We rent robot class sets to schools and holiday camps, and pupils build, drive and dismantle them every week. We need a six-legged walking robot in kit form that stands up to this.

1. Volume is 500 kits a year. It is a cheap product, so cost matters a great deal.
2. Pupils from 12 years build it with a screwdriver and a small spanner, without soldering or waiting for glue.
3. Ready to walk, it weighs no more than 400 g. It carries another 100 g on the middle of its back.
4. It walks forwards and backwards, turns on the spot, and covers 1 m of table top in 30 seconds.
5. It steps over pencils and cable strips 10 mm high.
6. Complete, it stands in a tray pocket 300 mm long, 250 mm wide and 100 mm deep.
7. It runs on 7.4 V. The battery comes out without tools and charges on our two-cell balance chargers, which have XT30 and three-way JST XH leads.
8. One switch, reached from an end of the robot, cuts power to every drive even when the software has hung.
9. Things will break. The outermost part of a leg must be replaceable in 5 minutes, and every drive with hand tools. One set of structural spares must fit all six legs.
10. It is used indoors, dry, at 10 to 30 °C, on tables and short carpet.
11. The maker is a small laser-cutting shop with two people packing kits. It can't pay for mould tools, and each change of stock on its machine costs time, so keep the number of different stocks low. Electronics and standard parts may be bought in.

## Design

**What a foot has to carry**

The 400 g limit and the 100 g payload drive most of this. A six-legged robot walks most simply on alternate tripods, two corner feet on one side and the middle foot on the other. The lone middle foot then carries about half the weight. I expect to land near 385 g, but part of that is a rough figure, so I size for 530 g with payload: 0.53 × 9.81 / 2 = 2.6 N on one foot.

I first consider three motors for the whole robot, with front and rear legs coupled. That is the cheapest layout, but no corner foot can be lifted by itself, which makes the 10 mm strip doubtful. Three servos a leg would let each foot follow a straight line. It needs six more servos, which add 54 g and 4.2 A at stall. I take two a leg: one swings the leg about an upright hip axis, one lifts the foot. The price is that each foot travels on an arc. At 57.6 mm from hip to foot, a swing of 30° either way of square bows the path by 57.6 × (1 − cos 30°) = 7.7 mm. The rear feet end 56° behind square and shift 57.6 × (1 − cos 56°) = 25 mm, so the feet scrub and the gait's angles have to be reworked.

**Lifting without splaying**

If the shin were fixed to the lift crank, the foot would swing outward as it rises. A parallelogram keeps the shin at a constant 4° lean. Crank and lower link are both 29 mm long, with pivots 19 mm apart. A vertical foot load then asks most of the servo with the crank level: 2.6 N × 29 mm = 0.075 N·m. A 9 g micro servo stalls at 0.18 N·m, and I allow half of that, 0.09 N·m, for continuous work. A metal-geared servo of about 13 g would last longer but adds some 48 g over twelve, so I accept plastic gears and make the servos replaceable.

The hip servo works against scrubbing. With friction of 0.5, the middle foot drags at 1.3 N, and 1.3 N × 57.6 mm = 0.075 N·m, also inside the allowance.

The lift range is ±60°. Walking uses 35°, which raises the foot 29 × sin 35° = 16.6 mm.

**Holding a leg that hangs out sideways**

The foot load tries to tip the whole leg about its hip: 2.6 N × 57.6 mm = 0.15 N·m. I don't want the servo's plastic bush to take that alone. A second bearing sits about 30 mm lower, an M3 screw standing up through the bottom deck, in line with the servo shaft. The two then share a couple of about 5 N each, and a foot dragging sideways at 1.3 N can raise that to about 8 N below and 6 N above. The lower plate floats along its screw, so only the upper joint sets the height.

At the top, the servo horn lies in a horn-shaped cut-out of the top deck, which takes the torque. A cross bar closes it, and a flanged screw runs through the bar into the servo shaft. The cut-out has 0.15 mm of play a side. At a 14 mm arm that is 0.6°, or 0.6 mm at the foot.

The decks stand 40 mm apart on five brass standoffs, which gives height for the hip servo, its lower bearing and the lift servo lying beside it. The lift shaft sits 28.5 mm out from the hip, where its inner ear still clears the hip servo by 0.85 mm.

**One sheet for everything**

Each kit has 47 cut plates in ten shapes. Moulding them would need tools that the maker can't pay for. I cut all of them from 3 mm birch plywood, so the laser runs one stock. Aluminium would be tougher but weighs nearly four times as much for its volume. Acrylic cuts cleanly and is cheap, but it would bring the robot to about 450 g. It is also brittle, and its broken edges can cut a pupil, which is the stronger reason for the plywood: that can splinter, but leaves no glass-sharp shards.

Flat plates ask for joints between them. Each leg has an upright plate with two level plates tabbed into it. Plywood can come thicker than its nominal 3 mm. I allow 8 %, or 0.24 mm, so the slots have 0.25 mm of play, and the maker sets thicker sheets aside. Loose tabs don't hold by themselves and cement would shut the servo in, so an M2 screw and a nut in a T-slot draw each level plate home. Left and right legs are mirror images built from the same plates turned over, so one set of spares fits all six.

The bottom deck is 60 mm wide between the hips, to carry battery and board. The top deck narrows to 38 mm, which saves about 7 g.

The linkage plates turn directly on M3 screws with locknuts. Nylon washers part them, with 0.15 mm of end play. Sleeves would wear better but add eighteen small parts to every kit.

**Power and leads**

Twelve stalled servos draw 12 × 0.7 = 8.4 A at 5 V, or 42 W. Two 5 V 5 A converters feed six servos each, 4.2 A at worst. The pack is 7.4 V, 600 mAh, 25C. Its cells are good for 15 A and its protection board for 10 A, behind a 10 A fuse. The slide switch works the gate of a transistor in the main line, so it cuts everything without help from the controller. It sits at the nose, where a finger reaches it from ahead.

The board stands in the front bay, which is 110 mm long against 88.5 mm at the rear. Its 13 mm neck passes between the front standoffs to the nose. The pack lies across the rear bay under a hook-and-loop strap and slides out to one side with its XT30 and balance plugs.

Most servo leads run between the decks to the board, through stick-on clips. The four leads of the near middle and near rear legs hang in hanks, tied to their legs, and go on through latched extension leads.

**Building it**

The robot goes together on its back. Bars and standoffs go on the top deck, then each finished leg is set into its cut-out and held by one screw. The bottom deck follows with the board fitted and the leads plugged in, then the six lower hip screws, and last the pack.

**Against the brief**

- Mass: not shown yet, as the sum leaves only 15 g. The plates take 130 cm³ of birch plywood, at about 0.7 g/cm³: 91 g. With 108 g of servos, 38 g of pack, 28 g of standoffs and some 100 g of screws, bare board, horns and plugs that makes 365 g. I allow another 20 g for the wires and the parts on the board, so 385 g in all. Acrylic plates, at 1.19 g/cm³, would weigh 155 g and bring the robot to 449 g. The 100 g and the 20 g are rough figures, so both have to be added up part by part and the finished robot weighed. The plywood's strength, pivot wear and fit in the slots have to be tested.
- 100 g payload: the torque is inside my allowance with the crank level, its worst position. Servo heating is to be tested.
- 1 m in 30 s: to be tested. Steps of about 55 mm every 1.3 s give 42 mm/s, or 24 s. Walking backwards and turning on the spot are also to be tested.
- 10 mm strips: met by feet and belly. The foot rises 16.6 mm and the screw heads under the belly clear 19.8 mm. The lowest hanging lead is only about 13 mm up and may sag, so that is to be tested.
- Tray pocket: met. With the legs square it measures 247 mm long, about 220 mm wide over the hanging leads, and 74 mm high.
- 7.4 V, chargers and pack removal: met, with XT30 and three-way JST XH plugs on a two-cell pack, and a strap that opens by hand.
- Switch: reach met, at the nose. The transistor, fuse and converters aren't on the modelled board yet, so the cut-off, their room and their heat have to be worked out.
- Hand tools, no soldering or curing: met. M2 and M3 parts differ in size, so each kit carries one reversible screwdriver and one double-ended spanner, 4 and 5.5 mm. Three nylon cable ties would have to be cut at each rebuild, so coated wire ties, twisted by hand, hold the leads instead. They are 2.5 mm wide and pass through 3.5 × 3 mm slots in the pivot plates and the bottom deck. Their wire breaks in time, so each kit carries a few spare ones. The board comes soldered, and clips and the battery pad are self-adhesive.
- Spares: one set fits every leg, met. The outer blade comes off with two screws, and the 5 minutes are to be timed. Every servo comes out with hand tools once its leg is off.
- Weekly use by pupils from 12: not shown. Hip, horn and crank screws thread into plastic and locknuts lose grip, so trial builds have to show how often each needs renewing.
- Indoor use: met for dry rooms, as nothing is sealed. Lithium polymer packs usually charge at 0 to 45 °C, which covers 10 to 30 °C. Grip on tables and carpet is to be tested.
- Few stocks: met, with one sheet.
- Cost: not costed. Parts, laser time and packing have to be priced for 500 kits a year before release.

The weak spots are clear. Plywood can split and splinter in a fall from a table, and I rely on cheap spares; plates that fail their tests must be made wider. Pivot holes will wear on the screw threads; if they wear too fast, sleeves must go in. The hanging leads can snag, and must be tied in closer. Changing a whole leg means taking off the bottom deck. Running time also needs measuring: at a mean draw of 2 A, 0.6 Ah lasts 18 minutes.

No kit may go to a school until the plywood plates have passed their tests.

design.py (build123d, millimetres) builds the pieces and their assembly, and ends with product, the parts list, where each made piece names the folder of its shop programs. Its other words: bodies: what moves as one, the first standing still; joins: how the copies of a body hold; joints: a tree, each at 0 in the pose drawn; flexible: thin and springy; loops: pins that close a linkage; cables: drawn only; order: each copy with the way it comes from, and how far; show: about six seconds of the product at work; in_place: wound, tied or threaded where it sits; yearly: how many are made in a year; spec: the ratings, loads, sizes and flows of such a product; drives: what moves each axis; tools: tool points with their payload; balances: it walks, flies, swims or balances. Part 1 of 2:

FILE: design.py
"""A six-legged walker of laser-cut birch plywood, with two micro servos a leg."""
from math import atan2, cos, degrees, radians, sin
from typing import NamedTuple

from build123d import *


# Sheet, holes and fasteners
T = 3  # birch plywood
M3, M2 = 3, 2
M3_HOLE, M2_HOLE, SPARE_HOLE, WIDE_HOLE = 3.2, 2.2, 3.2, 4.5
TAB_PLAY = 0.25  # takes a sheet up to 8 % over its thickness
END_PLAY = 0.15  # along each linkage pivot, set with its locknut
WASHER_D, WASHER_T = 7, 0.5
RING_D = 9
NUT_AF, NUT_T = {M3: 5.5, M2: 4}, {M3: 2.4, M2: 1.6}
NUT_COLLAR, LOW_NUT_T, LOW_NUT_COLLAR = 1.6, 1.8, 1
SMALL_SCREW_L, HORN_SCREW_L, HIP_SCREW_L, CRANK_SCREW_D = 8, 5, 9, 1.4
PITCH = {M3: 0.5, M2: 0.4, CRANK_SCREW_D: -0.5}  # the crank screws form their own thread right through the horn, and work in shear
NUT_PLAY, T_SLOT_NECK, T_SLOT_DEPTH = 0.3, 2.5, 5.6

# Body: x runs toward the tail from the middle cross bar
HIP_X = (-110, 0, 88.5)
HIP_Y = 30
DECK_GAP = 40
WAIST = 38
LOBE_R = 8.5
NOSE_X, NOSE_W, NOSE_ROOT_Y = -139, 9, 28.5
FLARE_START, FLARE_X, FLARE_R = (6.8, 35), -91.5, 15  # behind the front lobes
NOSE_WINDOW_X = -117.5  # takes a spare servo, its shaft ahead, hung on 4 mm spacers to pass under the front bar
ROW_Y = 10
STANDOFFS = [(x, y) for x in (-92, 18.5) for y in (-ROW_Y, ROW_Y)] + [(75, 0)]
STANDOFF_AF, STANDOFF_THREAD = 4.7, 8
TOP_SPARES = [(x, y) for x in (-81.5, -56.5, -32, 26, 36, 65, 75) for y in (-ROW_Y, ROW_Y)] + [(26, 0)]
BOTTOM_SPARES = [(x, y) for x in (-64, 24, 45) for y in (-24, 24)] + [(26, -ROW_Y), (26, ROW_Y)]
WIDE_SPARES = [(-20, -ROW_Y), (-20, ROW_Y), (-7.5, 0), (7.5, 0)]
PORT_X, PORT_D = 48, 22
BAR_W = 9
BAR_SPARES = (7, 15)  # in from each hip axis

# SG90 micro servo: z runs up the shaft from the upper face of the ears, the long end lies toward -x
CASE_L, CASE_W, CASE_UP, CASE_DOWN, CASE_R = 22.8, 12.2, 4, 17, 0.6  # cases are sold from 22.2 x 11.8 to 23 x 12.2
SHAFT_IN = 6  # from the nearer end of the case
CASE_MID = SHAFT_IN - CASE_L / 2
EARS_L, EAR_T, EAR_PITCH, EAR_HOLE, EAR_SLIT = 32.3, 2.5, 28, 2.1, 1.1
EAR_X = (CASE_MID - EAR_PITCH / 2, CASE_MID + EAR_PITCH / 2)
COLLAR_TOP, HUMP_D, HUMP_X = 7, 5.6, -6.2
SEAMS, SEAM_W = (-4, -14), 0.25
CASE_SCREW_D, CASE_SCREW_IN = 2, 1.7  # the heads of the four screws in the bottom cover
LEAD_Z, WIRE_D = -13, 1.1
SPLINE_D, SPLINE_ROOT, SPLINE_TEETH, SPLINE_TOP, SPLINE_THREAD = 4.8, 4.4, 20, 10.4, 5.4
BUSH_D, BUSH_Z = 5, 4.5
WINDOW_L, WINDOW_W = CASE_L + 0.5, CASE_W + 0.3
HUB_D, HUB_Z, HORN_TOP, HORN_T, HORN_SEAT, HORN_RECESS = 7, 7.8, 12, 1.5, 11.2, 4.6
HORN_L, HORN_ROOT_W, HORN_TIP_W, HORN_EDGE = 14, 5.6, 4.2, 0.4
HORN_HOLES, HORN_HOLE = (5, 7, 9, 11, 13), 1
HORN_PLAY = 0.15  # a side, in the crank arm and the top deck
HORN_SCREWS, HORN_SCREW_HOLE = (9, 13), 1.5

# Leg: u runs out from the hip axis, w toward the tail, h up from the bottom deck
LIFT_U, LIFT_H = 28.5, 22.5
CRANK, PIVOT_PITCH, LEAN = 29, 19, 4
DROP = Vector(sin(radians(LEAN)), -cos(radians(LEAN))) * PIVOT_PITCH  # from an upper pivot to the lower
LINK_U, LINK_H = LIFT_U + DROP.X, LIFT_H + DROP.Y
PLATE_W = 6.2
CRANK_W = PLATE_W + HORN_TOP - HORN_T - T
BLADE_W = CRANK_W - WASHER_T - T
RING_W = PLATE_W + T + WASHER_T
SERVO_PLATE_H = DECK_GAP + T - HORN_TOP
PIVOT_PLATE_H = 5.5  # floats on the hip stud, 1.5 over its nut
PLATE_TOP, PLATE_FOOT, PLATE_OUT, PLATE_IN, PLATE_HEEL = 36, 3, 39.5, -17.5, -7.5
PLATE_KNEE_H, PLATE_NECK_H, PLATE_CHIN_H, PLATE_NECK_R, PLATE_CORNER_R, PLATE_CHIN_R = 22, 16, 28.5, 20, 4, 3
PLATE_LOBE_R, PLATE_BLEND_U, PLATE_BLEND_R, PLATE_BLEND_ANGLE = 4.5, 17, 16, 35
LEAD_SLOT = (9, 4)
SERVO_TABS = ((-14.5, -8.5), (14, 20))
PIVOT_TABS = ((-5, 4.5), (10.5, 15))
# Cut tabs alone don't hold: a flat black screw in a T-slot draws each level plate home
SERVO_BOLT_U, PIVOT_BOLT_U = 11, 7.5
SERVO_PLATE_END, SERVO_PLATE_HALF, GUSSET_W, GUSSET_U, GUSSET_R, GUSSET_LAND = -22.3, 10, -11, 22, 15, 3
PIVOT_PLATE_R, PIVOT_PLATE_U, PIVOT_PLATE_W, PIVOT_PLATE_CORNER_R = 7, 18, -11, 2
CRANK_HUB_R, CRANK_EYE_R, CRANK_BACK, CRANK_BELLY = 5.2, 4.4, 3.6, -1.4
CRANK_TEETH, CRANK_TOOTH_X, CRANK_TOOTH_PITCH, CRANK_TOOTH_H = 7, 4.5, 3, 1.6
LINK_EYE_R, LINK_WAIST, LINK_BLEND = 4, 3.5, 55  # the upper edge leaves each eye at LINK_BLEND degrees

# Blade: from its upper pivot, x outward and y up
BLADE_IN, BLADE_TIP, BLADE_FOOT, BLADE_BACK, BLADE_BACK_R = -4.4, 23, -47.5, 6.7, 52
BLADE_TIP_R = 0.5  # takes the sting off the point
BLADE_TOE, BLADE_ANKLE = (3, -45), 5.5
BLADE_TEETH, BLADE_TOOTH_Y, BLADE_TOOTH_PITCH, BLADE_TOOTH_H = 9, -1, 4.1, 1.7
BLADE_PIVOTS = ((0, 0), (0, -PIVOT_PITCH))
BLADE_NOTCH, BLADE_NOTCH_R = 1.2, 2.7
BLADE_SPARES = ((-1, 12.5), (0, -40))

DECK_Z = -(LIFT_H + BLADE_FOOT * cos(radians(LEAN)) + BLADE_IN * sin(radians(LEAN)))
TOP_Z = DECK_Z + DECK_GAP

# Ranges, from square and from level; each horn goes on with its servo centred in the range.
# A corner leg swings out until it lies along the body. Past the other ends the lower link, or the leads, meet the deck.
HIP_RANGE = dict(zip(HIP_X, ((-90, 55), (-60, 55), (-60, 90))))
LIFT_RANGE = 60  # the linkage closes up at 70

# Controller in the front bay; its neck runs between the front standoffs to a head at the nose, ahead of the hip servos' sweep
BOARD_X, BOARD_T, BOARD_R = -56, 1.6, 2
BOARD_L, BOARD_W, NECK_W, NECK_END, HEAD_W, HEAD_ROOT, HEAD_END = 62, 48, 13, -59, 34, -67, -75
BOARD_HOLES = [(11, -7), (11, 7), (-59, 0)]
POSTS = [(BOARD_X + x, y) for x, y in BOARD_HOLES]
POST_H, POST_D = 10, 6
BOARD_TOP = DECK_Z + POST_H + BOARD_T
CONTACT_GRIP = 0.04  # by which a plug's spring contact is narrower than its pin
PIN_PITCH, PIN, PIN_HOLE, PIN_OUT, PIN_TAIL = 2.54, 0.64, 1, 6, 3  # 0.1 inch pin header
HEADER_PITCH, HEADER_X, FORWARD = 6.6, 26.5, -90  # turned FORWARD, a part's -y points to the nose
HEADERS = [(HEADER_X, (k - 2.5) * HEADER_PITCH) for k in range(6)]
PLUG_L, PLUG_W, PLUG_T, COUPLER_L = 14, 7.8, 2.5, 6  # JR servo plug
LATCH_W, LATCH_T, LATCH_HOOK, LATCH_NOSE = 4, 0.8, 0.5, 1.5  # on the plug of an extension lead
INLET_AT, INLET_PITCH, INLET_HOLE = (-10, -5.4), 4.8, 1.6  # the battery lead is soldered in from below
SWITCH_AT, SWITCH_L, SWITCH_W, SWITCH_H = (-72.5, -2.2), 8.6, 4.5, 4.4  # right-angle slide switch
SWITCH_LEVER, SWITCH_TRAVEL, SWITCH_PITCH, SWITCH_LEG_X, SWITCH_HOLE, SWITCH_LEG_HOLE = (2, 4, 1.5), 2, 2, 4.1, 0.9, 1.5
SERVICE_AT, SERVICE_L, SERVICE_W, SERVICE_H, SERVICE_MOUTH = (-68.8, 10.2), 11.9, 7.6, 4.8, 6.25  # JST PH, five ways, side entry
SERVICE_PITCH, SERVICE_PIN, SERVICE_HOLE, SERVICE_WALL, SERVICE_DEPTH = 2, 0.5, 0.75, 0.6, 4.5

# Battery across the rear bay, with only its plugs and strap over it; it is drawn out on the far side to be charged
PACK_X, PACK_Y, PACK_L, PACK_W, PACK_T, PACK_R = 45, 2, 47, 25, 16, 2
PACK_WIRE_D, PACK_WIRE_H, BALANCE_WIRE_D = 2.2, 4, 1.2
PAD_T = 2  # foam between the cells and the plugs
PAD_TOP = PACK_T + PAD_T
STRAP_Y, STRAP_W, STRAP_T, STRAP_SLOT = 16, 10, 1, (3, 11)
XT_X, XT_Y, XT_W, XT_T, XT_KEY, XT_PITCH = PACK_X + 5.5, 14, 10.2, 5.2, 1.2, 5  # XT30; its halves meet at XT_Y
XT_SOCKET_L, XT_PLUG_L, XT_NOSE, XT_WALL, XT_PIN, XT_GRIP, XT_CONTACT, XT_CUP = 9.4, 7, 5.5, 0.6, 2, 0.01, 3, 2.5
BALANCE_X, BALANCE_W, BALANCE_L, BALANCE_T, BALANCE_PITCH = PACK_X - 5.5, 9.8, 7.8, 4.1, 2.5  # JST XH, three ways

# Ties hold the hanging leads and the battery lead; clips under the top deck hold the rest
TIE_W, TIE_T, TIE_SPAN, TIE_ROOM, TIE_TWIST, TIE_SLOT = 2.5, 1, 4.5, 3 * WIRE_D, (1.2, 5), (3.5, 3)
LEG_TIE_U, LEG_TIE_W, DECK_TIE_X = 13, PIVOT_PLATE_W + TIE_SPAN / 2, -14
CLIP_BASE, CLIP_L, CLIP_ROOM, CLIP_WALL = (10, 12, 1.5), 6, (7.5, 2.6), 1
FRONT_CLIP, SIDE_CLIP, REAR_CLIP = CLIPS = (-69, 0), (-49, 12.5), (18.5, 0)


class Leg(NamedTuple):
    name: str
    x: float
    side: int  # -1 near, 1 far
    swing: float  # from square, toward the tail
    lift: float  # of the crank, from level
    header: int

    @property
    def frame(self):
        return Pos(self.x, self.side * HIP_Y, DECK_Z) * Rot(0, 0, self.side * (90 - self.swing))

    def blade_pivot(self, lower):
        """u and h of the blade's upper (0) or lower (1) pivot."""
        return LIFT_U + CRANK * cos(radians(self.lift)) + lower * DROP.X, LIFT_H + CRANK * sin(radians(self.lift)) + lower * DROP.Y

    def at(self, u, w, h):
        return self.frame * Pos(u, -self.side * w, h)

    def point(self, u, w, h):
        return self.at(u, w, h).position

    def way(self, u, w, h):
        return self.point(u, w, h) - self.point(0, 0, 0)

    def across(self, u, h, w, toward=1, turn=0):
        """Place of a piece whose z runs along w, or against it, turned up by so many degrees."""
        return self.at(u, w, h) * Rot(0, -turn, 0) * Rot(90 * self.side * toward, 0, 0)

    def upright(self, u, h, w, turn=0):
        """Place of a plate drawn in u and h that lies from w to w + T."""
        return self.at(u, w + T / 2, h) * Rot(0, -turn, 0) * Rot(90, 0, 0) * Pos(0, 0, -T / 2)

    def level(self, h):
        """Place of a plate drawn in u and w that lies from h to h + T; the far legs have it turned over."""
        return self.at(0, 0, h + T / 2) * Rot(90 + 90 * self.side, 0, 0) * Pos(0, 0, -T / 2)

    @property
    def hip_servo(self):
        return self.at(0, 0, SERVO_PLATE_H) * Rot(0, 0, -90 * self.side)

    @property
    def hip_horn(self):
        return Pos(self.x, self.side * HIP_Y, DECK_Z + SERVO_PLATE_H) * Rot(0, 0, -90 * self.side)


LEGS = [
    Leg("near front", HIP_X[0], -1, -27, 0, 1),
    Leg("near middle", HIP_X[1], -1, 2, 8, 0),
    Leg("near rear", HIP_X[2], -1, 21, 0, 2),
    Leg("far front", HIP_X[0], 1, -20, 0, 4),
    Leg("far middle", HIP_X[1], 1, -5, 31, 5),
    Leg("far rear", HIP_X[2], 1, 20, 0, 3),
]
HIPS = [(leg.x, leg.side * HIP_Y) for leg in LEGS]
BAR_SCREWS = [(x, y) for x in HIP_X for y in (-ROW_Y, ROW_Y)]
LIFT_EARS = [(LIFT_U + x, LIFT_H) for x in EAR_X]
HIP_EAR = (0, EAR_X[0])
CARRIER_BOLTS = [(SERVO_BOLT_U, SERVO_PLATE_H + T / 2), (PIVOT_BOLT_U, PIVOT_PLATE_H + T / 2)]
UP = (Align.CENTER, Align.CENTER, Align.MIN)


def deck_outline():
    """What both decks share: waist, hip lobes and nose."""
    front = HIP_X[0]
    with BuildSketch() as deck:
        with BuildLine():
            side = [(NOSE_X, NOSE_W / 2), (front - LOBE_R, NOSE_ROOT_Y), (front + FLARE_START[0], FLARE_START[1]), (FLARE_X, WAIST / 2), (HIP_X[2], WAIST / 2)]
            Polyline(*[(x, -y) for x, y in side], *side[::-1], close=True)
        make_face()
        fillet(deck.vertices().filter_by_position(Axis.X, FLARE_X - 1, FLARE_X + 1), FLARE_R)
        with Locations(*[(x, 0) for x in HIP_X]):
            SlotCenterToCenter(2 * HIP_Y, 2 * LOBE_R, rotation=90)
    return deck.sketch


def horn_outline(play=0):
    with BuildSketch() as horn:
        Circle(HUB_D / 2 + play)
        root, tip = HORN_ROOT_W / 2 + play, HORN_TIP_W / 2 + play
        Polygon((0, -root), (HORN_L, -tip), (HORN_L, tip), (0, root), align=None)
        with Locations((HORN_L, 0)):
            Circle(tip)
    return horn.sketch


def shared_deck_holes():
    with BuildSketch() as holes:
        with Locations(*STANDOFFS):
            Circle(M3_HOLE / 2)
        with Locations(*WIDE_SPARES):
            Circle(WIDE_HOLE / 2)
    return holes.sketch


def make_top_deck():
    outline, holes, pocket = deck_outline(), shared_deck_holes(), horn_outline(HORN_PLAY)
    with BuildPart() as deck:
        with BuildSketch():
            add(outline)
            add(holes, mode=Mode.SUBTRACT)
            with Locations((NOSE_WINDOW_X, 0)):
                Rectangle(WINDOW_L, WINDOW_W, mode=Mode.SUBTRACT)  # SG90 case
                with GridLocations(EAR_PITCH, 0, 2, 1):
                    Circle(M2_HOLE / 2, mode=Mode.SUBTRACT)
            with Locations(*TOP_SPARES):
                Circle(SPARE_HOLE / 2, mode=Mode.SUBTRACT)
            with Locations(*BAR_SCREWS):
                Circle(M3_HOLE / 2, mode=Mode.SUBTRACT)
            with Locations((PORT_X, 0)):
                Circle(PORT_D / 2, mode=Mode.SUBTRACT)
            with Locations(*[Location((leg.x, leg.side * HIP_Y), -90 * leg.side) for leg in LEGS]):
                add(pocket, mode=Mode.SUBTRACT)  # keys each hip horn, under its cross bar
        extrude(amount=T)
    return deck.part


def make_bottom_deck():
    outline, holes = deck_outline(), shared_deck_holes()
    with BuildPart() as deck:
        with BuildSketch():
            add(outline)
            with Locations(((HIP_X[0] + HIP_X[2]) / 2, 0)):
                Rectangle(HIP_X[2] - HIP_X[0], 2 * HIP_Y)
            add(holes, mode=Mode.SUBTRACT)
            with Locations(*BOTTOM_SPARES):
                Circle(SPARE_HOLE / 2, mode=Mode.SUBTRACT)
            with Locations((HIP_X[2], 0)):
                Circle(WIDE_HOLE / 2, mode=Mode.SUBTRACT)
            with Locations(*HIPS, *POSTS):
                Circle(M3_HOLE / 2, mode=Mode.SUBTRACT)  # hip studs and board posts
            with Locations(*[(PACK_X + s * (PACK_W + STRAP_T) / 2, STRAP_Y) for s in (-1, 1)]):
                Rectangle(*STRAP_SLOT, mode=Mode.SUBTRACT)  # for the battery strap
            with Locations((DECK_TIE_X, 0)), GridLocations(0, TIE_SPAN + TIE_SLOT[1], 1, 2):
                Rectangle(*TIE_SLOT, mode=Mode.SUBTRACT)  # for the tie on the battery lead
        extrude(amount=T)
    return deck.part


def make_cross_bar():
    with BuildPart() as bar:
        with BuildSketch():
            SlotCenterToCenter(2 * HIP_Y, BAR_W, rotation=90)
            with Locations((0, -ROW_Y), (0, ROW_Y)):
                Circle(M3_HOLE / 2, mode=Mode.SUBTRACT)
            with Locations(*[(0, s * (HIP_Y - d)) for s in (-1, 1) for d in (0, *BAR_SPARES)]):
                Circle(M2_HOLE / 2, mode=Mode.SUBTRACT)
        extrude(amount=T)
    return bar.part


def make_leg_plate():
    lobe_out, lobe_foot = (LINK_U + PLATE_LOBE_R, LINK_H), Vector(LINK_U, LINK_H) + Vector(0, -PLATE_LOBE_R).rotate(Axis.Z, -PLATE_BLEND_ANGLE)
    with BuildPart() as plate:
        with BuildSketch() as face:
            with BuildLine():
                Polyline(lobe_out, (PLATE_OUT, PLATE_KNEE_H), (PLATE_OUT, PLATE_TOP), (PLATE_IN, PLATE_TOP), (PLATE_IN, PLATE_CHIN_H))
                RadiusArc((PLATE_IN, PLATE_CHIN_H), (PLATE_HEEL, PLATE_NECK_H), PLATE_NECK_R)
                Polyline((PLATE_HEEL, PLATE_NECK_H), (PLATE_HEEL, PLATE_FOOT), (PLATE_BLEND_U, PLATE_FOOT))
                RadiusArc((PLATE_BLEND_U, PLATE_FOOT), lobe_foot, PLATE_BLEND_R)
                ThreePointArc(lobe_foot, (LINK_U, LINK_H - PLATE_LOBE_R), lobe_out)
            make_face()
            fillet(face.vertices().group_by(Axis.Y)[-1].sort_by(Axis.X)[-1], PLATE_CORNER_R)
            fillet(face.vertices().group_by(Axis.X)[0], PLATE_CHIN_R)
            with Locations((LIFT_U + CASE_MID, LIFT_H)):
                Rectangle(WINDOW_L, WINDOW_W, mode=Mode.SUBTRACT)  # SG90 case
            with Locations((0, SERVO_PLATE_H - EAR_T / 2)):
                Rectangle(WINDOW_W, T, mode=Mode.SUBTRACT)  # the hip servo's ear
            with Locations((0, SERVO_PLATE_H + LEAD_Z)):
                Rectangle(*LEAD_SLOT, mode=Mode.SUBTRACT)  # its lead
            for tabs, h in ((SERVO_TABS, SERVO_PLATE_H), (PIVOT_TABS, PIVOT_PLATE_H)):
                for start, end in tabs:
                    with Locations(((start + end) / 2, h + T / 2)):
                        Rectangle(end - start + TAB_PLAY, T + TAB_PLAY, mode=Mode.SUBTRACT)
            with Locations((LINK_U, LINK_H)):
                Circle(M3_HOLE / 2, mode=Mode.SUBTRACT)
            with Locations(*LIFT_EARS, *CARRIER_BOLTS):
                Circle(M2_HOLE / 2, mode=Mode.SUBTRACT)
        extrude(amount=T)
    return plate.part


def tab_outlines(tabs):
    with BuildSketch() as outlines:
        for start, end in tabs:
            with Locations(((start + end) / 2, PLATE_W + T / 2)):
                Rectangle(end - start, T)
    return outlines.sketch


def t_slot(u):
    """Way for an M2 screw in from the leg plate, and the pocket for its nut."""
    below = (Align.CENTER, Align.MAX)
    with BuildSketch() as slot:
        with Locations((u, PLATE_W)):
            Rectangle(M2_HOLE, T_SLOT_DEPTH, align=below)
        with Locations((u, PLATE_W - T_SLOT_NECK)):
            Rectangle(NUT_AF[M2] + NUT_PLAY, NUT_T[M2] + NUT_PLAY, align=below)
    return slot.sketch


def make_servo_plate():
    half, land, tabs, slot = SERVO_PLATE_HALF, PLATE_W - GUSSET_LAND, tab_outlines(SERVO_TABS), t_slot(SERVO_BOLT_U)
    with BuildPart() as plate:
        with BuildSketch() as face:
            with BuildLine():
                Polyline((-half, GUSSET_W), (-half, SERVO_PLATE_END), (half, SERVO_PLATE_END), (half, GUSSET_W))
                RadiusArc((half, GUSSET_W), (GUSSET_U, land), GUSSET_R)
                Polyline((GUSSET_U, land), (GUSSET_U, PLATE_W), (PLATE_IN, PLATE_W), (PLATE_IN, land))
                RadiusArc((PLATE_IN, land), (-half, GUSSET_W), GUSSET_R)
            make_face()
            fillet(face.vertices().group_by(Axis.Y)[0], PLATE_CORNER_R)
            add(tabs)
            with Locations((0, CASE_MID)):
                Rectangle(WINDOW_W, WINDOW_L, mode=Mode.SUBTRACT)  # SG90 case, open toward the leg plate
            with Locations(HIP_EAR):
                Circle(M2_HOLE / 2, mode=Mode.SUBTRACT)
            add(slot, mode=Mode.SUBTRACT)
        extrude(amount=T)
    return plate.part


def make_pivot_plate():
    tabs, slot = tab_outlines(PIVOT_TABS), t_slot(PIVOT_BOLT_U)
    with BuildPart() as plate:
        with BuildSketch() as face:
            with Locations((-PIVOT_PLATE_R, PIVOT_PLATE_W)):
                Rectangle(PIVOT_PLATE_R + PIVOT_PLATE_U, PLATE_W - PIVOT_PLATE_W, align=Align.MIN)
            fillet(face.vertices().group_by(Axis.Y)[0].sort_by(Axis.X)[0], -PIVOT_PLATE_W)
            fillet(face.vertices().group_by(Axis.Y)[0].sort_by(Axis.X)[-1], PIVOT_PLATE_CORNER_R)
            add(tabs)
            Circle(M3_HOLE / 2, mode=Mode.SUBTRACT)
            add(slot, mode=Mode.SUBTRACT)
            with Locations((LEG_TIE_U, LEG_TIE_W + (TIE_SPAN + TIE_SLOT[1]) / 2)):
                Rectangle(*TIE_SLOT, mode=Mode.SUBTRACT)  # a cable tie goes through here and round the edge
        extrude(amount=T)
    return plate.part


def make_crank_arm():
    horn = horn_outline()
    with BuildPart() as arm:
        with BuildSketch():
            Circle(CRANK_HUB_R)
            add(horn)
            with Locations((0, CRANK_BELLY)):
                Rectangle(CRANK, CRANK_BACK - CRANK_BELLY, align=Align.MIN)
            with Locations((CRANK, 0)):
                Circle(CRANK_EYE_R)
            with Locations(*[(CRANK_TOOTH_X + k * CRANK_TOOTH_PITCH, CRANK_BACK) for k in range(CRANK_TEETH)]):
                Polygon((0, 0), (CRANK_TOOTH_PITCH, 0), (CRANK_TOOTH_PITCH / 2, CRANK_TOOTH_H), align=None)
            Circle(HUB_D / 2 + HORN_PLAY, mode=Mode.SUBTRACT)  # the horn's hub
            with Locations((CRANK, 0)):
                Circle(M3_HOLE / 2, mode=Mode.SUBTRACT)
        extrude(amount=T)
        with Locations(*[(x, 0, T) for x in HORN_SCREWS]):
            Hole(HORN_SCREW_HOLE / 2)  # behind the horn
    return arm.part


def make_lower_link():
    blend = Vector(LINK_EYE_R, 0).rotate(Axis.Z, LINK_BLEND)
    inner, outer = (blend.X, blend.Y), (CRANK - blend.X, blend.Y)
    with BuildPart() as link:
        with BuildSketch():
            with BuildLine():
                Line((0, -LINK_EYE_R), (CRANK, -LINK_EYE_R))
                ThreePointArc((CRANK, -LINK_EYE_R), (CRANK + LINK_EYE_R, 0), outer)
                ThreePointArc(outer, (CRANK / 2, LINK_WAIST - LINK_EYE_R), inner)
                ThreePointArc(inner, (-LINK_EYE_R, 0), (0, -LINK_EYE_R))
            make_face()
            with Locations((0, 0), (CRANK, 0)):
                Circle(M3_HOLE / 2, mode=Mode.SUBTRACT)
        extrude(amount=T)
    return link.part


def make_blade():
    # The roots of the teeth run straight down, and the last two draw in to the ankle.
    roots = [BLADE_BACK] * (BLADE_TEETH - 1) + [(BLADE_BACK + BLADE_ANKLE) / 2, BLADE_ANKLE]
    saw = [(BLADE_BACK, BLADE_TOOTH_Y)]
    for k in range(1, BLADE_TEETH + 1):
        y = BLADE_TOOTH_Y - k * BLADE_TOOTH_PITCH
        saw += [(roots[k] + BLADE_TOOTH_H, y + BLADE_TOOTH_H / 3), (roots[k], y)]
    with BuildPart() as blade:
        with BuildSketch() as face:
            with BuildLine():
                RadiusArc((BLADE_IN, BLADE_TIP), saw[0], BLADE_BACK_R)
                Polyline(*saw, BLADE_TOE, (BLADE_IN, BLADE_FOOT), (BLADE_IN, BLADE_TIP))
            make_face()
            fillet(face.vertices().sort_by(Axis.Y)[-1], BLADE_TIP_R)
            with Locations((BLADE_IN, -PIVOT_PITCH / 2)):
                RectangleRounded(2 * (BLADE_NOTCH - BLADE_IN), PIVOT_PITCH + 2 * BLADE_IN, BLADE_NOTCH_R, mode=Mode.SUBTRACT)
            fillet(face.vertices().group_by(Axis.X)[0].filter_by_position(Axis.Y, -PIVOT_PITCH, 0), BLADE_NOTCH_R)
            with Locations(*BLADE_SPARES):
                Circle(SPARE_HOLE / 2, mode=Mode.SUBTRACT)
            with Locations(*BLADE_PIVOTS):
                Circle(M3_HOLE / 2, mode=Mode.SUBTRACT)
        extrude(amount=T)
    return blade.part


def ring(outside, thickness, bore=M3_HOLE):
    with BuildPart() as part:
        with BuildSketch():
            Circle(outside / 2)
            Circle(bore / 2, mode=Mode.SUBTRACT)
        extrude(amount=thickness)
    return part.part


def make_spacer_ring():
    return ring(RING_D, T)


HEADER_PINS = [(x * PIN_PITCH / 2, y * PIN_PITCH) for y in (1, 0, -1) for x in (-1, 1)]
SWITCH_PINS, SWITCH_LEGS = [(k * SWITCH_PITCH, 0) for k in (-1, 0, 1)], [(s * SWITCH_LEG_X, 0) for s in (-1, 1)]
SERVICE_PINS = [(k * SERVICE_PITCH, 0) for k in range(-2, 3)]
XT_PINS = [(s * XT_PITCH / 2, 0) for s in (-1, 1)]


def make_controller_board():
    side = [(BOARD_L / 2, BOARD_W / 2), (-BOARD_L / 2, BOARD_W / 2), (-BOARD_L / 2, NECK_W / 2), (NECK_END, NECK_W / 2), (HEAD_ROOT, HEAD_W / 2), (HEAD_END, HEAD_W / 2)]
    with BuildPart() as board:
        with BuildSketch() as face:
            Polygon(*side, *[(x, -y) for x, y in side[::-1]], align=None)
            fillet(face.vertices(), BOARD_R)
            with Locations(*BOARD_HOLES):
                Circle(M3_HOLE / 2, mode=Mode.SUBTRACT)
            with Locations(*[Location(at, FORWARD) for at in HEADERS]), Locations(*HEADER_PINS):
                Circle(PIN_HOLE / 2, mode=Mode.SUBTRACT)
            with Locations(INLET_AT), GridLocations(0, INLET_PITCH, 1, 2):
                Circle(INLET_HOLE / 2, mode=Mode.SUBTRACT)
            with Locations(Location(SWITCH_AT, FORWARD)):
                with Locations(*SWITCH_PINS):
                    Circle(SWITCH_HOLE / 2, mode=Mode.SUBTRACT)
                with Locations(*SWITCH_LEGS):
                    Circle(SWITCH_LEG_HOLE / 2, mode=Mode.SUBTRACT)
            with Locations(Location(SERVICE_AT, FORWARD)), Locations(*SERVICE_PINS):
                Circle(SERVICE_HOLE / 2, mode=Mode.SUBTRACT)
        extrude(amount=BOARD_T)
    return board.part


# Bought parts


def spline_outline():
    """The 20-tooth 4.8 mm spline of a 9 g servo."""
    corners = [Vector((SPLINE_D, SPLINE_ROOT)[k % 2] / 2, 0).rotate(Axis.Z, k * 180 / SPLINE_TEETH) for k in range(2 * SPLINE_TEETH)]
    with BuildSketch() as spline:
        Polygon(*corners, align=None)
    return spline.sketch


def make_servo_case():
    with BuildPart() as case:
        with BuildSketch(Plane.XY.offset(-CASE_DOWN)), Locations((CASE_MID, 0)):
            RectangleRounded(CASE_L, CASE_W, CASE_R)
        extrude(amount=CASE_DOWN + CASE_UP)
        with BuildSketch(*[Plane.XY.offset(z) for z in SEAMS]), Locations((CASE_MID, 0)):
            Rectangle(CASE_L + 1, CASE_W + 1)
            RectangleRounded(CASE_L - 2 * SEAM_W, CASE_W - 2 * SEAM_W, CASE_R, mode=Mode.SUBTRACT)
        extrude(amount=-SEAM_W, mode=Mode.SUBTRACT)  # between gear cover, middle and bottom cover
        with BuildSketch():
            with Locations((CASE_MID, 0)):
                RectangleRounded(EARS_L, CASE_W, CASE_R)
                with GridLocations(EARS_L, 0, 2, 1):
                    Rectangle(EARS_L - EAR_PITCH, EAR_SLIT, mode=Mode.SUBTRACT)
            with Locations(*[(x, 0) for x in EAR_X]):
                Circle(EAR_HOLE / 2, mode=Mode.SUBTRACT)
        extrude(amount=-EAR_T)
        with BuildSketch(Plane.XY.offset(CASE_UP)):
            Circle(SHAFT_IN - SEAM_W)
            with Locations((HUMP_X, 0)):
                Circle(HUMP_D / 2)
        extrude(amount=COLLAR_TOP - CASE_UP)
        with Locations((0, 0, COLLAR_TOP)):
            Hole(BUSH_D / 2 + 0.05, COLLAR_TOP - BUSH_Z)
        with Locations((SHAFT_IN, 0, LEAD_Z)):
            Box(2, 3 * WIRE_D + 0.6, WIRE_D + 0.4, mode=Mode.SUBTRACT)  # where the lead comes out
        with BuildSketch(Plane.XY.offset(-CASE_DOWN)), Locations((CASE_MID, 0)), GridLocations(CASE_L - 2 * CASE_SCREW_IN, CASE_W - 2 * CASE_SCREW_IN, 2, 2):
            Circle(CASE_SCREW_D / 2 + SEAM_W)
            Circle(CASE_SCREW_D / 2, mode=Mode.SUBTRACT)
            with PolarLocations(0, 2, angular_range=180):
                Rectangle(CASE_SCREW_D * 0.6, SEAM_W)
        extrude(amount=2 * SEAM_W, mode=Mode.SUBTRACT)  # sunk screw heads, with their cross recesses
    return case.part


def make_servo_output():
    spline = spline_outline()
    with BuildPart() as output:
        with Locations((0, 0, BUSH_Z)):
            Cylinder(BUSH_D / 2, COLLAR_TOP - BUSH_Z, align=UP)
        with BuildSketch(Plane.XY.offset(COLLAR_TOP)):
            add(spline)
        extrude(amount=SPLINE_TOP - COLLAR_TOP)
        with Locations((0, 0, SPLINE_TOP)):
            Hole(M2 / 2, SPLINE_THREAD)
    return output.part


def make_horn():
    outline, spline = horn_outline(), spline_outline()
    with BuildPart() as horn:
        with BuildSketch(Plane.XY.offset(HORN_TOP)):
            add(outline)
        extrude(amount=-HORN_T)
        chamfer(horn.edges().group_by(Axis.Z)[-1], HORN_EDGE)  # leads it into its pocket in the top deck
        with Locations(*[(x, 0, HORN_TOP) for x in HORN_HOLES]):
            Hole(HORN_HOLE / 2)
        with Locations((0, 0, HUB_Z)):
            Cylinder(HUB_D / 2, HORN_TOP - HORN_T - HUB_Z, align=UP)
        with BuildSketch(Plane.XY.offset(HUB_Z)):
            add(spline)
        extrude(amount=SPLINE_TOP - HUB_Z, mode=Mode.SUBTRACT)
        with Locations((0, 0, HORN_TOP)):
            CounterBoreHole(M2_HOLE / 2, HORN_RECESS / 2, HORN_TOP - HORN_SEAT)
    return horn.part


def make_screw(d, length, head_d, head_h, flange_d=0):
    """Cross-recessed pan head screw; the head bears on z = 0."""
    rim, tip = head_h * 0.45, d * 0.12
    with BuildPart() as screw:
        with BuildSketch(Plane.XZ):
            with BuildLine():
                Polyline((0, head_h), (0, -length), (d / 2 - tip, -length), (d / 2, tip - length), (d / 2, 0), (head_d / 2, 0), (head_d / 2, rim))
                RadiusArc((head_d / 2, rim), (head_d * 0.25, head_h), -head_d * 0.35)
                Line((head_d * 0.25, head_h), (0, head_h))
            make_face()
        revolve(axis=Axis.Z)
        if flange_d:
            Cylinder(flange_d / 2, rim / 2, align=UP)
        with Locations((0, 0, head_h)), PolarLocations(0, 2, angular_range=180):
            Box(head_d * 0.5, d * 0.22, head_h * 1.2, mode=Mode.SUBTRACT)
    return screw.part


def make_nut(d, height, collar=0):
    """Hexagon nut, its flats toward x; collar: the nylon insert of a locknut."""
    across = NUT_AF[d]
    with BuildPart() as nut:
        Cylinder(across * 0.58, height, align=UP)
        chamfer(nut.edges().filter_by(GeomType.CIRCLE), across * 0.07)
        with BuildSketch():
            RegularPolygon(across / 2, 6, major_radius=False, rotation=30)
        extrude(amount=height, mode=Mode.INTERSECT)
        if collar:
            with Locations((0, 0, height)):
                Cone(across * 0.47, across * 0.4, collar, align=UP)
        Hole(d / 2)
    return nut.part


def make_standoff(length, across_flats, thread):
    with BuildPart() as standoff:
        with BuildSketch():
            RegularPolygon(across_flats / 2, 6, major_radius=False)
        extrude(amount=length)
        with Locations((0, 0, 0), (0, 0, length - thread)):
            Cylinder(M3 / 2, thread, align=UP, mode=Mode.SUBTRACT)
    return standoff.part


def make_header():
    with BuildPart() as bar:
        with BuildSketch():
            Rectangle(2 * PIN_PITCH, 3 * PIN_PITCH)
            with Locations(*HEADER_PINS):
                Rectangle(PIN, PIN, mode=Mode.SUBTRACT)
        extrude(amount=PIN_PITCH)
    return bar.part


def make_header_pin():
    """The board's top lies on z = 0."""
    with BuildPart() as pin:
        with Locations((0, 0, -PIN_TAIL)):
            Box(PIN, PIN, PIN_TAIL + PIN_PITCH + PIN_OUT, align=UP)
    return pin.part


def make_servo_plug():
    """Its mouth lies on z = 0; the wires enter at the top."""
    with BuildPart() as plug:
        Box(PLUG_T, PLUG_W, PLUG_L, align=UP)
        chamfer(plug.edges().filter_by(Axis.Z).group_by(Axis.X)[-1], 0.5)  # the key
        with GridLocations(0, PIN_PITCH, 1, 3):
            Box(PIN, PIN - CONTACT_GRIP, PIN_OUT + 1, align=UP, mode=Mode.SUBTRACT)
    return plug.part


def make_extension_plug():
    """The pin end of an extension lead; its pins stand on z = 0, and its latch hooks behind the servo's plug."""
    face, back = PLUG_T / 2, PLUG_T / 2 + LATCH_T
    with BuildPart() as plug:
        with Locations((0, 0, -COUPLER_L)):
            Box(PLUG_T, PLUG_W, COUPLER_L, align=UP)
        with GridLocations(0, PIN_PITCH, 1, 3):
            Box(PIN, PIN, PIN_OUT, align=UP)
        with BuildSketch(Plane.XZ):
            Polygon((face, -COUPLER_L), (back, -COUPLER_L), (back, PLUG_L + LATCH_NOSE), (face, PLUG_L + LATCH_NOSE), (face - LATCH_HOOK, PLUG_L), (face, PLUG_L), align=None)
        extrude(amount=LATCH_W / 2, both=True)
    return plug.part


def make_power_switch():
    """It stands on z = 0, and its lever points to -y."""
    with BuildPart() as switch:
        Box(SWITCH_L, SWITCH_W, SWITCH_H, align=UP)
        with Locations((0, -SWITCH_W / 2, SWITCH_H / 2)):
            Box(SWITCH_LEVER[0] + SWITCH_TRAVEL + 0.2, 2, SWITCH_LEVER[2] + 0.2, mode=Mode.SUBTRACT)
        with BuildSketch():
            with Locations(*SWITCH_PINS):
                Rectangle(0.6, 0.4)
            with Locations(*SWITCH_LEGS):
                Rectangle(0.3, 1.1)
        extrude(amount=-PIN_TAIL)
    return switch.part


def make_switch_lever():
    """At the off end of its travel."""
    wide, out, high = SWITCH_LEVER
    with BuildPart() as lever:
        with Locations((-SWITCH_TRAVEL / 2, -SWITCH_W / 2 - out, SWITCH_H / 2)):
            Box(wide, out + 0.95, high, align=(Align.CENTER, Align.MIN, Align.CENTER))
    return lever.part


def make_service_socket():
    """It stands on z = 0, and its mouth faces -y."""
    mouth = Plane.XZ.offset(SERVICE_MOUTH)
    with BuildPart() as socket:
        with BuildSketch(mouth), Locations((0, SERVICE_H / 2)):
            Rectangle(SERVICE_L, SERVICE_H)
        extrude(amount=-SERVICE_W)
        with BuildSketch(mouth):
            with Locations((0, SERVICE_H / 2)):
                Rectangle(SERVICE_L - 2 * SERVICE_WALL, SERVICE_H - 2 * SERVICE_WALL)
                with Locations(*SERVICE_PINS):
                    Rectangle(SERVICE_PIN, SERVICE_PIN, mode=Mode.SUBTRACT)
            with Locations((0, SERVICE_H)):
                Rectangle(3 * SERVICE_PITCH, 3 * SERVICE_WALL)  # the key
        extrude(amount=-SERVICE_DEPTH, mode=Mode.SUBTRACT)
        with BuildSketch(), Locations(*SERVICE_PINS):
            Rectangle(SERVICE_PIN, SERVICE_PIN)
        extrude(amount=-PIN_TAIL)
    return socket.part


def xt_outline(inside=0):
    """Section of an XT30 housing; the two cut corners key it."""
    with BuildSketch() as section:
        Rectangle(XT_W - 2 * inside, XT_T - 2 * inside)
        chamfer(section.vertices().group_by(Axis.X)[-1], XT_KEY - inside / 2)
    return section.sketch


def make_battery_socket():
    """On the board's lead; its mouth lies on z = 0."""
    outside, inside = xt_outline(), xt_outline(XT_WALL)
    with BuildPart() as socket:
        extrude(outside, amount=-XT_SOCKET_L)
        extrude(inside, amount=-XT_NOSE, mode=Mode.SUBTRACT)
        with Locations(*XT_PINS):
            Hole(XT_PIN / 2)
    return socket.part


def make_battery_pin():
    with BuildPart() as pin:
        with Locations((0, 0, -XT_SOCKET_L - XT_CUP)):
            Cylinder(XT_PIN / 2, XT_SOCKET_L + XT_CUP - XT_WALL, align=UP)
    return pin.part


def make_battery_plug():
    """On the pack's lead; its shoulder lies on z = 0."""
    outside, nose = xt_outline(), xt_outline(XT_WALL + 0.05)
    with BuildPart() as plug:
        extrude(outside, amount=XT_PLUG_L)
        extrude(nose, amount=-XT_NOSE)
        with Locations(*XT_PINS):
            Hole(XT_CONTACT / 2)
    return plug.part


def make_battery_contact():
    with BuildPart() as contact:
        with Locations((0, 0, -XT_NOSE)):
            Cylinder(XT_CONTACT / 2, XT_NOSE + XT_PLUG_L + XT_CUP, align=UP)
            Cylinder((XT_PIN - XT_GRIP) / 2, XT_NOSE, align=UP, mode=Mode.SUBTRACT)
    return contact.part


def make_balance_plug():
    """Its wires enter at +z."""
    with BuildPart() as plug:
        Box(BALANCE_W, BALANCE_T, BALANCE_L)
        with Locations((0, 0, -BALANCE_L / 2)), GridLocations(BALANCE_PITCH, 0, 3, 1):
            Box(PIN, PIN, PIN_OUT, align=UP, mode=Mode.SUBTRACT)
    return plug.part


def make_battery():
    with BuildPart() as pack:
        Box(PACK_W, PACK_L, PACK_T, align=UP)
        fillet(pack.edges().filter_by(Axis.Y), PACK_R)
    return pack.part


def make_battery_pad():
    with BuildPart() as pad:
        Box(PACK_W - 2 * PACK_R, PACK_L, PAD_T, align=UP)
    return pad.part


def make_battery_strap():
    """Drawn tight through the deck, round the pack and over its two plugs."""
    half, xt, balance = PACK_W / 2, XT_X - PACK_X, BALANCE_X - PACK_X
    over_xt = [(xt + XT_W / 2, PAD_TOP + XT_T - XT_KEY), (xt + XT_W / 2 - XT_KEY, PAD_TOP + XT_T), (xt - XT_W / 2, PAD_TOP + XT_T)]
    with BuildSketch() as held:
        Polygon((-half, -T), (half, -T), (half, PACK_T - PACK_R / 2), *over_xt, (balance - BALANCE_W / 2, PAD_TOP + BALANCE_T), (-half, PACK_T - PACK_R / 2), align=None)
    with BuildPart() as strap:
        with BuildSketch(Plane.XZ):
            add(held.sketch)
            offset(amount=STRAP_T)
            add(held.sketch, mode=Mode.SUBTRACT)
        extrude(amount=STRAP_W / 2, both=True)
    return strap.part


def make_cable_tie():
    """Drawn round a web of the plate whose top lies on z = 0, and round the leads that run over it along x."""
    with BuildPart() as tie:
        with BuildSketch(Plane.YZ), Locations((0, (TIE_ROOM - T) / 2)):
            RectangleRounded(TIE_SPAN + 2 * TIE_T, T + TIE_ROOM + 2 * TIE_T, TIE_T)
            Rectangle(TIE_SPAN, T + TIE_ROOM, mode=Mode.SUBTRACT)
        extrude(amount=TIE_W / 2, both=True)
        radius, length = TIE_TWIST
        with Locations(*[(s * 0.8 * radius, TIE_SPAN / 2 + 1.5 * radius, 0) for s in (-1, 1)]):
            Cylinder(radius, length, align=UP)  # its ends, twisted together and folded back
    return tie.part


def make_cable_clip():
    """It hangs from its adhesive pad on z = 0; flat leads go in edgewise at +y, and run along x."""
    wide, high = CLIP_ROOM
    with BuildPart() as clip:
        Box(*CLIP_BASE, align=(Align.CENTER, Align.CENTER, Align.MAX))
        with BuildSketch(Plane.YZ), Locations((0, -CLIP_BASE[2] - high / 2)):
            RectangleRounded(wide + 2 * CLIP_WALL, high + 2 * CLIP_WALL, CLIP_WALL)
            Rectangle(wide, high, mode=Mode.SUBTRACT)
            with Locations((wide / 2, high / 2)):
                Rectangle(2 * CLIP_WALL, WIRE_D, align=(Align.MIN, Align.MAX), mode=Mode.SUBTRACT)
        extrude(amount=CLIP_L / 2, both=True)
    return clip.part


ON_BOARD = Pos(BOARD_X, 0, BOARD_TOP)
SWITCH, SERVICE = (ON_BOARD * Location(at, FORWARD) for at in (SWITCH_AT, SERVICE_AT))
XT = Pos(XT_X, XT_Y, DECK_Z + PAD_TOP + XT_T / 2) * Rot(-90, 0, 0)
BALANCE = Pos(BALANCE_X, STRAP_Y, DECK_Z + PAD_TOP + BALANCE_T / 2) * Rot(-90, 0, 0)


def socket_of(leg, lift):
    """Place of the plug of a leg's hip servo (0) or lift servo (1) on the board."""
    return ON_BOARD * Location(HEADERS[leg.header], FORWARD) * Pos((lift - 0.5) * PIN_PITCH, 0, PIN_PITCH)


def tie_of(leg):
    """Place of the tie on a leg's pivot plate, its twist away from the leg plate."""
    return leg.at(LEG_TIE_U, LEG_TIE_W, PIVOT_PLATE_H + T) * Rot(0, 0, 90 - 90 * leg.side)


class Hank(NamedTuple):
    """A lead that hangs beside its leg, in u, w and h: its way, the two ends of its coupling, and the extension's way back."""
    way: list
    coupling: tuple
    back: list


def wrap(start, end, turns, radius=5.5):
    """Turns of a lead round its own hank."""
    axis = Plane(start, x_dir=(Vector(end) - start).cross(Vector(0, 0, 1)), z_dir=Vector(end) - start)
    rise = (Vector(end) - start).length / turns / 4
    return [tuple((axis * Rot(0, 0, 90 * k) * Pos(-radius, 0, rise * k)).position) for k in range(4 * turns + 1)]


# Ways of the leads on a leg, in u, w and h; each servo has 240 of lead, and the extensions are 200 (middle) and 300 (rear) long
HIP_LEAD_H, LIFT_LEAD_W, LIFT_LEAD_U = SERVO_PLATE_H + LEAD_Z, PLATE_W + LEAD_Z, LIFT_U + SHAFT_IN
LEAD_OUT = (
    [(0, SHAFT_IN - 1, HIP_LEAD_H), (0, 9.5, HIP_LEAD_H), (-2, 14, 16), (-7, 16, 12), (-12, 13, 10), (-14, 7, 12), (-14, 0, 15)],
    [(LIFT_LEAD_U - 1, LIFT_LEAD_W, LIFT_H), (LIFT_LEAD_U + 2, LIFT_LEAD_W, LIFT_H)],
)
LEAD_HOME = ([(-14, -5, 21)], [(41, -11, 23), (37, -16, 23), (27, -18, 23), (13, -20, 23), (0, -21, 23), (-9, -17, 23), (-13, -10, 24)])
OUT_UNDER, IN_UNDER = [(-11, -7, 13), (-3, -9, 10)], [(0, -9, 12), (-9, -9, 14), (-14, -8, 21)]
# The hanks of the near middle and near rear legs are tied up 13 or more over the floor, and pass under or short of the next leg's linkage
HANKS = {
    ("near middle", 0): Hank([(24, -11, 8), (31, -12, 6), (49, -11, 14), (60, -12, 13), (71, -12, 6), (73, -2, 6), (65, 1, 10), (50, -14, 12), (41, -18, 18),
                              (40, -15, 30), (37, -9, 29), (38, -9, 20), (43, -13, 12)], ((49, -14, 7), (67, -12, 0)),
                             [(74, -2, 2), (55, -4, 4), (47, -15, 2), (46, -16, 10), (44, -4, 11)]),
    ("near middle", 1): Hank([(42, -9, 21), (47, -12, 16), (57, -14, 10), (67, -11, 6), (69, -3, 5), (62, 0, 8), (50, -12, 11), (42, -14, 20), (37, -17, 25),
                              (27, -21, 20), (27, -23, 9), *wrap((46, -14, 15), (48, -14, 10), 1), (61, -10, 14), (74, -5, 14), (77, 0, 9)], ((70, 0, 0), (51, -5, -2)),
                             [(41, -5, 3), (45, -10, 14), (41, -18, 12), (29, -13, 12)]),
    ("near rear", 0): Hank([(21, -9, 9), (39, -13, 11), (54, -15, 8), (68, -17, 7), (70, -16, -3), (63, -14, -8), (56, -15, -2), (52, -18, 12), (47, -19, 20),
                            (46, -14, 22), (48, -10, 18), (57, -14, 12), (65, -6, 18), (68, -3, 13)], ((67, -7, 6), (63, -24, -5)),
                           [(57, -27, -10), (52, -23, -6), (55, -21, 4), (54, -17, 12), (37, -11, 14), (25, -10, 12)]),
    ("near rear", 1): Hank([(41, -9, 22), (47, -16, 19), (56, -17, 13), (70, -14, 9), (71, -11, -1), (64, -10, -6), (58, -15, 2), (55, -20, 16), (45, -21, 23),
                            (45, -15, 29), (48, -9, 28), (52, -8, 21), *wrap((55, -17, 15), (55, -18, 5), 2), (57, -25, -5), (62, -25, -9)], ((68, -23, -9), (85, -14, -9)),
                           [(90, -8, -6), (85, -6, 1), (70, -12, -5), (58, -17, -5), (51, -19, 10), (33, -15, 9), (24, -11, 10)]),
}


def coil(x, y, h, radius, shift):
    """A turn of spare lead, which comes in and leaves at its top on the way to the tail."""
    return [(x + radius * sin(radians(a)), y + shift * (a / 360 - 0.5), h + radius * cos(radians(a))) for a in range(0, 361, 60)]


class Run(NamedTuple):
    """A lead's way between the decks, in x, y and h: to its clip, its place in it, and on to its plug."""
    before: list
    clip: tuple = ()
    after: list = ()


# Spare lead lies in coils between the decks, and that of the far middle leg in loops over the board, mostly
RUNS = {
    ("near front", 0): Run([(-104, -7, 26), (-96, -5, 29), *coil(-87, -4, 23, 7.5, 2), (-80, -2, 35)], FRONT_CLIP, [(-52, -5, 36)]),
    ("near front", 1): Run([(-111, -6, 28), *coil(-101, -3, 24, 6.5, 2), (-88, -2, 35)], FRONT_CLIP, [(-52, -7, 35)]),
    ("far front", 0): Run([(-104, 7, 26), (-96, 5, 29), *coil(-87, 4, 23, 7.5, -2), (-80, 2, 35)], FRONT_CLIP, [(-54, 3, 35), (-47, 5, 33)]),
    ("far front", 1): Run([(-111, 6, 28), *coil(-101, 3, 24, 6.5, -2), (-88, 2, 35)], FRONT_CLIP, [(-55, 3, 34), (-47, 4, 32)]),
    ("near middle", 0): Run([(-7, -9, 26), (-11, -9, 33)]),
    ("near middle", 1): Run([(-6, -9, 25), (-9, -9, 32)]),
    ("far middle", 0): Run([(-6, 7, 25), (-16, 6, 31), (-27, 8, 37)], SIDE_CLIP, [(-66, 12, 37), (-79, 14, 35), (-84, 16, 28), (-77, 18, 22), (-62, 19, 24), (-48, 19, 30)]),
    ("far middle", 1): Run([(-7, 8, 26), (-17, 9, 32), (-28, 12, 37)], SIDE_CLIP, [(-60, 15, 37), (-69, 16, 35), (-72, 16, 29), (-66, 15, 25), (-56, 15, 27), (-47, 15, 31)]),
    ("near rear", 0): Run([(74, -9, 27), (62, -4, 33), (42, -2, 36)], REAR_CLIP, [(-4, -2, 36)]),
    ("near rear", 1): Run([(74, -10, 27), (62, -4, 34), (42, -2, 37)], REAR_CLIP, [(-4, -2, 37)]),
    ("far rear", 0): Run([(74, 9, 27), (62, 4, 33), (42, 2, 36)], REAR_CLIP, coil(-2, 3, 28, 7, -4)[::-1]),
    ("far rear", 1): Run([(74, 10, 27), (62, 4, 34), (42, 2, 37)], REAR_CLIP, [(-4, 2, 37)]),
}
LEAD_IN, ARCH = 2, ((11, 36), (5, 35.5))  # straight into a plug; along x from its header, and h, over it
SERVO_WIRES = ("#f58a1f plastic", "#d0261c plastic", "#4a2418 plastic")
ALONG_X, ALONG_Y, ALONG_Z = Vector(1, 0, 0), Vector(0, 1, 0), Vector(0, 0, 1)

def coupling_of(leg, lift):
    """Place of a servo plug that hangs in its hank, mated with an extension lead."""
    top, end = (leg.point(*p) for p in HANKS[leg.name, lift].coupling)
    up = (top - end).normalized()
    return Plane(top - up * PLUG_L, x_dir=leg.way(0, 1, 0).cross(up), z_dir=up).location


def in_body(points, across=None):
    return [("body", Vector(x, y, DECK_Z + h), across) for x, y, h in points]


def on_leg(leg, points, across=None):
    return [(f"{leg.name} carrier", leg.point(*p), across) for p in points]


def plug_end(body, place, z, out, across):
    """The last two points of a lead that enters a plug's face at z."""
    return [(body, (place * Pos(0, 0, z + out * d)).position, across) for d in (LEAD_IN, 0)]


def flat_lead(route, pitches=(WIRE_D, PIN_PITCH), d=WIRE_D, wires=SERVO_WIRES):
    """Wires side by side along (body, point, across)s, at the two pitches at its ends. They twist evenly between the points that say which way they lie across."""
    points = [p for _, p, _ in route]
    chords = [(b - a).normalized() for a, b in zip(points, points[1:])]
    gripped = [a[2] is not None and b[2] is not None for a, b in zip(route, route[1:])]  # straight through a plug, clip or tie
    beside = [range(max(k - 1, 0), min(k + 1, len(chords))) for k in range(len(route))]
    ways = [sum((chords[j] for j in [j for j in pair if gripped[j]] or pair), Vector()).normalized() for pair in beside]
    sides, held = [], 0
    for k, (way, (_, _, across)) in enumerate(zip(ways, route)):
        side = sides[-1] if sides else across
        sides.append((side - way * side.dot(way)).normalized())
        if k and across is not None:
            twist = degrees(atan2(sides[k].cross(across).dot(way), sides[k].dot(across)))
            if k < len(route) - 2:  # in a clip or tie either face may lie up
                twist = (twist + 90) % 180 - 90
            for j in range(held + 1, k + 1):
                sides[j] = sides[j].rotate(Axis((0, 0, 0), ways[j]), twist * (j - held) / (k - held))
            held = k
    spread = [*[pitches[0]] * 2, *[d] * (len(points) - 4), *[pitches[1]] * 2]
    return [{"d": d, "finish": finish, "through": [[body, p + side * gap * (k - (len(wires) - 1) / 2), way] for (body, p, _), way, side, gap in zip(route, ways, sides, spread)]}
            for k, finish in enumerate(wires)]


def leads_of(leg, lift):
    """From a servo to its header on the board."""
    socket, run, hank = socket_of(leg, lift), RUNS[leg.name, lift], HANKS.get((leg.name, lift))
    home = in_body(run.before)
    if run.clip:  # in a clip the leads lie two wide and two deep
        (x, y), ahead = run.clip, 1 if leg.x > run.clip[0] else -1
        column, row = (2 * lift - 1, 0) if run.clip == SIDE_CLIP else (leg.side, 1 - lift)
        h = DECK_GAP - CLIP_BASE[2] - CLIP_ROOM[1] * (row + 0.5) / 2
        home += in_body([(x + s * ahead * CLIP_L, y + column * CLIP_ROOM[0] / 4, h) for s in (1, -1)], ALONG_Y) + in_body(run.after)
    x, y, _ = socket.position
    ahead = 1 if home[-1][1].X > x else -1
    home += in_body([(x + ahead * out, y, h) for out, h in ARCH]) + plug_end("body", socket, PLUG_L, 1, ALONG_X)
    start = on_leg(leg, LEAD_OUT[lift][:2], ALONG_Z if lift else leg.way(1, 0, 0)) + on_leg(leg, LEAD_OUT[lift][2:])
    if not hank:
        return flat_lead(start + on_leg(leg, LEAD_HOME[lift]) + home)

    def tied(layer):
        return on_leg(leg, [(LEG_TIE_U + s * 2 * TIE_W, LEG_TIE_W, PIVOT_PLATE_H + T + (layer + 0.5) * WIRE_D) for s in (-1, 1)], leg.way(0, 1, 0))

    carrier, place = f"{leg.name} carrier", coupling_of(leg, lift)
    across = place.y_axis.direction
    own = start + ([] if lift else on_leg(leg, OUT_UNDER) + tied(0)) + on_leg(leg, hank.way) + plug_end(carrier, place, PLUG_L, 1, across)
    extension = plug_end(carrier, place, -COUPLER_L, -1, across)[::-1] + on_leg(leg, hank.back) + tied(1 + lift)[::-1] + on_leg(leg, IN_UNDER) + home
    return flat_lead(own) + flat_lead(extension, (PIN_PITCH, PIN_PITCH))


def battery_leads():
    """The pack's two leads turn back over its far end. The board's lead lies in a bend that lets the coupling come out with the pack."""
    end, pair = PACK_Y + PACK_L / 2, ("red rubber", "black rubber")

    def over_end(x, low, high):
        r = (high - low) / 2
        return in_body([(x, end - 1, low), (x, end, low)], ALONG_X) + in_body([(x, end + r * sin(radians(a)), low + r - r * cos(radians(a))) for a in (45, 90, 135)])

    power = over_end(XT_X, PACK_WIRE_H, PAD_TOP + XT_T / 2) + plug_end("body", XT, XT_PLUG_L + XT_CUP, 1, ALONG_X)
    balance = over_end(BALANCE_X, PACK_T / 2, PAD_TOP + BALANCE_T / 2) + plug_end("body", BALANCE, BALANCE_L / 2, 1, ALONG_X)
    x, y, low = BOARD_X + INLET_AT[0], INLET_AT[1], PACK_WIRE_D / 2
    inlet = plug_end("body", XT, -XT_SOCKET_L - XT_CUP, -1, ALONG_X)[::-1] + in_body([(48, -8, 21), (41, -13, 21), (33, -12, 20), (26, -5, 16), (19, -1, 10), (8, 0, 3)])
    inlet += in_body([(DECK_TIE_X + s * 3 * TIE_W, 0, low + 0.3) for s in (1, -1)], ALONG_Y) + in_body([(-46, 0, 1.5), (x + 8, y + 0.5, 1.5), (x + 2, y, 3.5)])
    inlet += plug_end("body", ON_BOARD * Pos(*INLET_AT), -BOARD_T, -1, -ALONG_Y)
    return (flat_lead(power, (XT_PITCH, XT_PITCH), PACK_WIRE_D, pair) + flat_lead(inlet, (XT_PITCH, INLET_PITCH), PACK_WIRE_D, pair)
            + flat_lead(balance, (BALANCE_WIRE_D, BALANCE_PITCH), BALANCE_WIRE_D, ("red rubber", "blue rubber", "black rubber")))


HANGING = [(leg, lift) for leg in LEGS for lift in (0, 1) if (leg.name, lift) in HANKS]
TIED = [leg for leg, lift in HANGING if lift]

if __name__ == "__main__":
    bar, leg_plate, servo_plate, pivot_plate = make_cross_bar(), make_leg_plate(), make_servo_plate(), make_pivot_plate()
    crank_arm, lower_link, blade, spacer = make_crank_arm(), make_lower_link(), make_blade(), make_spacer_ring()
    case, output, horn = make_servo_case(), make_servo_output(), make_horn()
    washer, post, standoff = ring(WASHER_D, WASHER_T), ring(POST_D, POST_H, M3), make_standoff(DECK_GAP, STANDOFF_AF, STANDOFF_THREAD)
    m3 = {length: make_screw(M3, length, 5.6, 2.4) for length in (6, 8, 10, 12, 20)}
    horn_screw, hip_screw, crank_screw = make_screw(M2, HORN_SCREW_L, 3, 0.6), make_screw(M2, HIP_SCREW_L, 4, 1.8, flange_d=5.4), make_screw(CRANK_SCREW_D, T + HORN_T, 2.7, 1.2)
    ear_screw, carrier_screw = make_screw(M2, SMALL_SCREW_L, 3, 0.6), make_screw(M2, SMALL_SCREW_L, 4, 0.5)
    m2_nut, m3_nut = make_nut(M2, NUT_T[M2]), make_nut(M3, NUT_T[M3])
    locknut, low_locknut = make_nut(M3, NUT_T[M3], NUT_COLLAR), make_nut(M3, LOW_NUT_T, LOW_NUT_COLLAR)
    header, plug, extension, contact = make_header(), make_servo_plug(), make_extension_plug(), make_battery_contact()
    header_pin, battery_pin, tie, clip = make_header_pin(), make_battery_pin(), make_cable_tie(), make_cable_clip()
    over = Rot(180, 0, 0)
    assembly = Compound(children=[
        Pos(0, 0, DECK_Z - T) * make_bottom_deck(),  # Bottom deck-1
        Pos(0, 0, TOP_Z) * make_top_deck(),  # Top deck-1
        *[Pos(x, 0, TOP_Z + T) * bar for x in HIP_X],  # Cross bar
        *[Pos(x, y, DECK_Z) * standoff for x, y in STANDOFFS],  # Standoff
        *[Pos(x, y, TOP_Z + T) * m3[8] for x, y in STANDOFFS],  # Deck screw
        *[Pos(x, y, DECK_Z - T) * over * m3[8] for x, y in STANDOFFS + POSTS],  # Deck screw
        *[Pos(x, y, TOP_Z + 2 * T) * m3[10] for x, y in BAR_SCREWS],  # Bar screw
        *[Pos(x, y, TOP_Z) * over * m3_nut for x, y in BAR_SCREWS],  # Bar nut
        *[leg.hip_horn * horn for leg in LEGS],  # Hip horn
        *[leg.hip_horn * output for leg in LEGS],  # Hip servo output
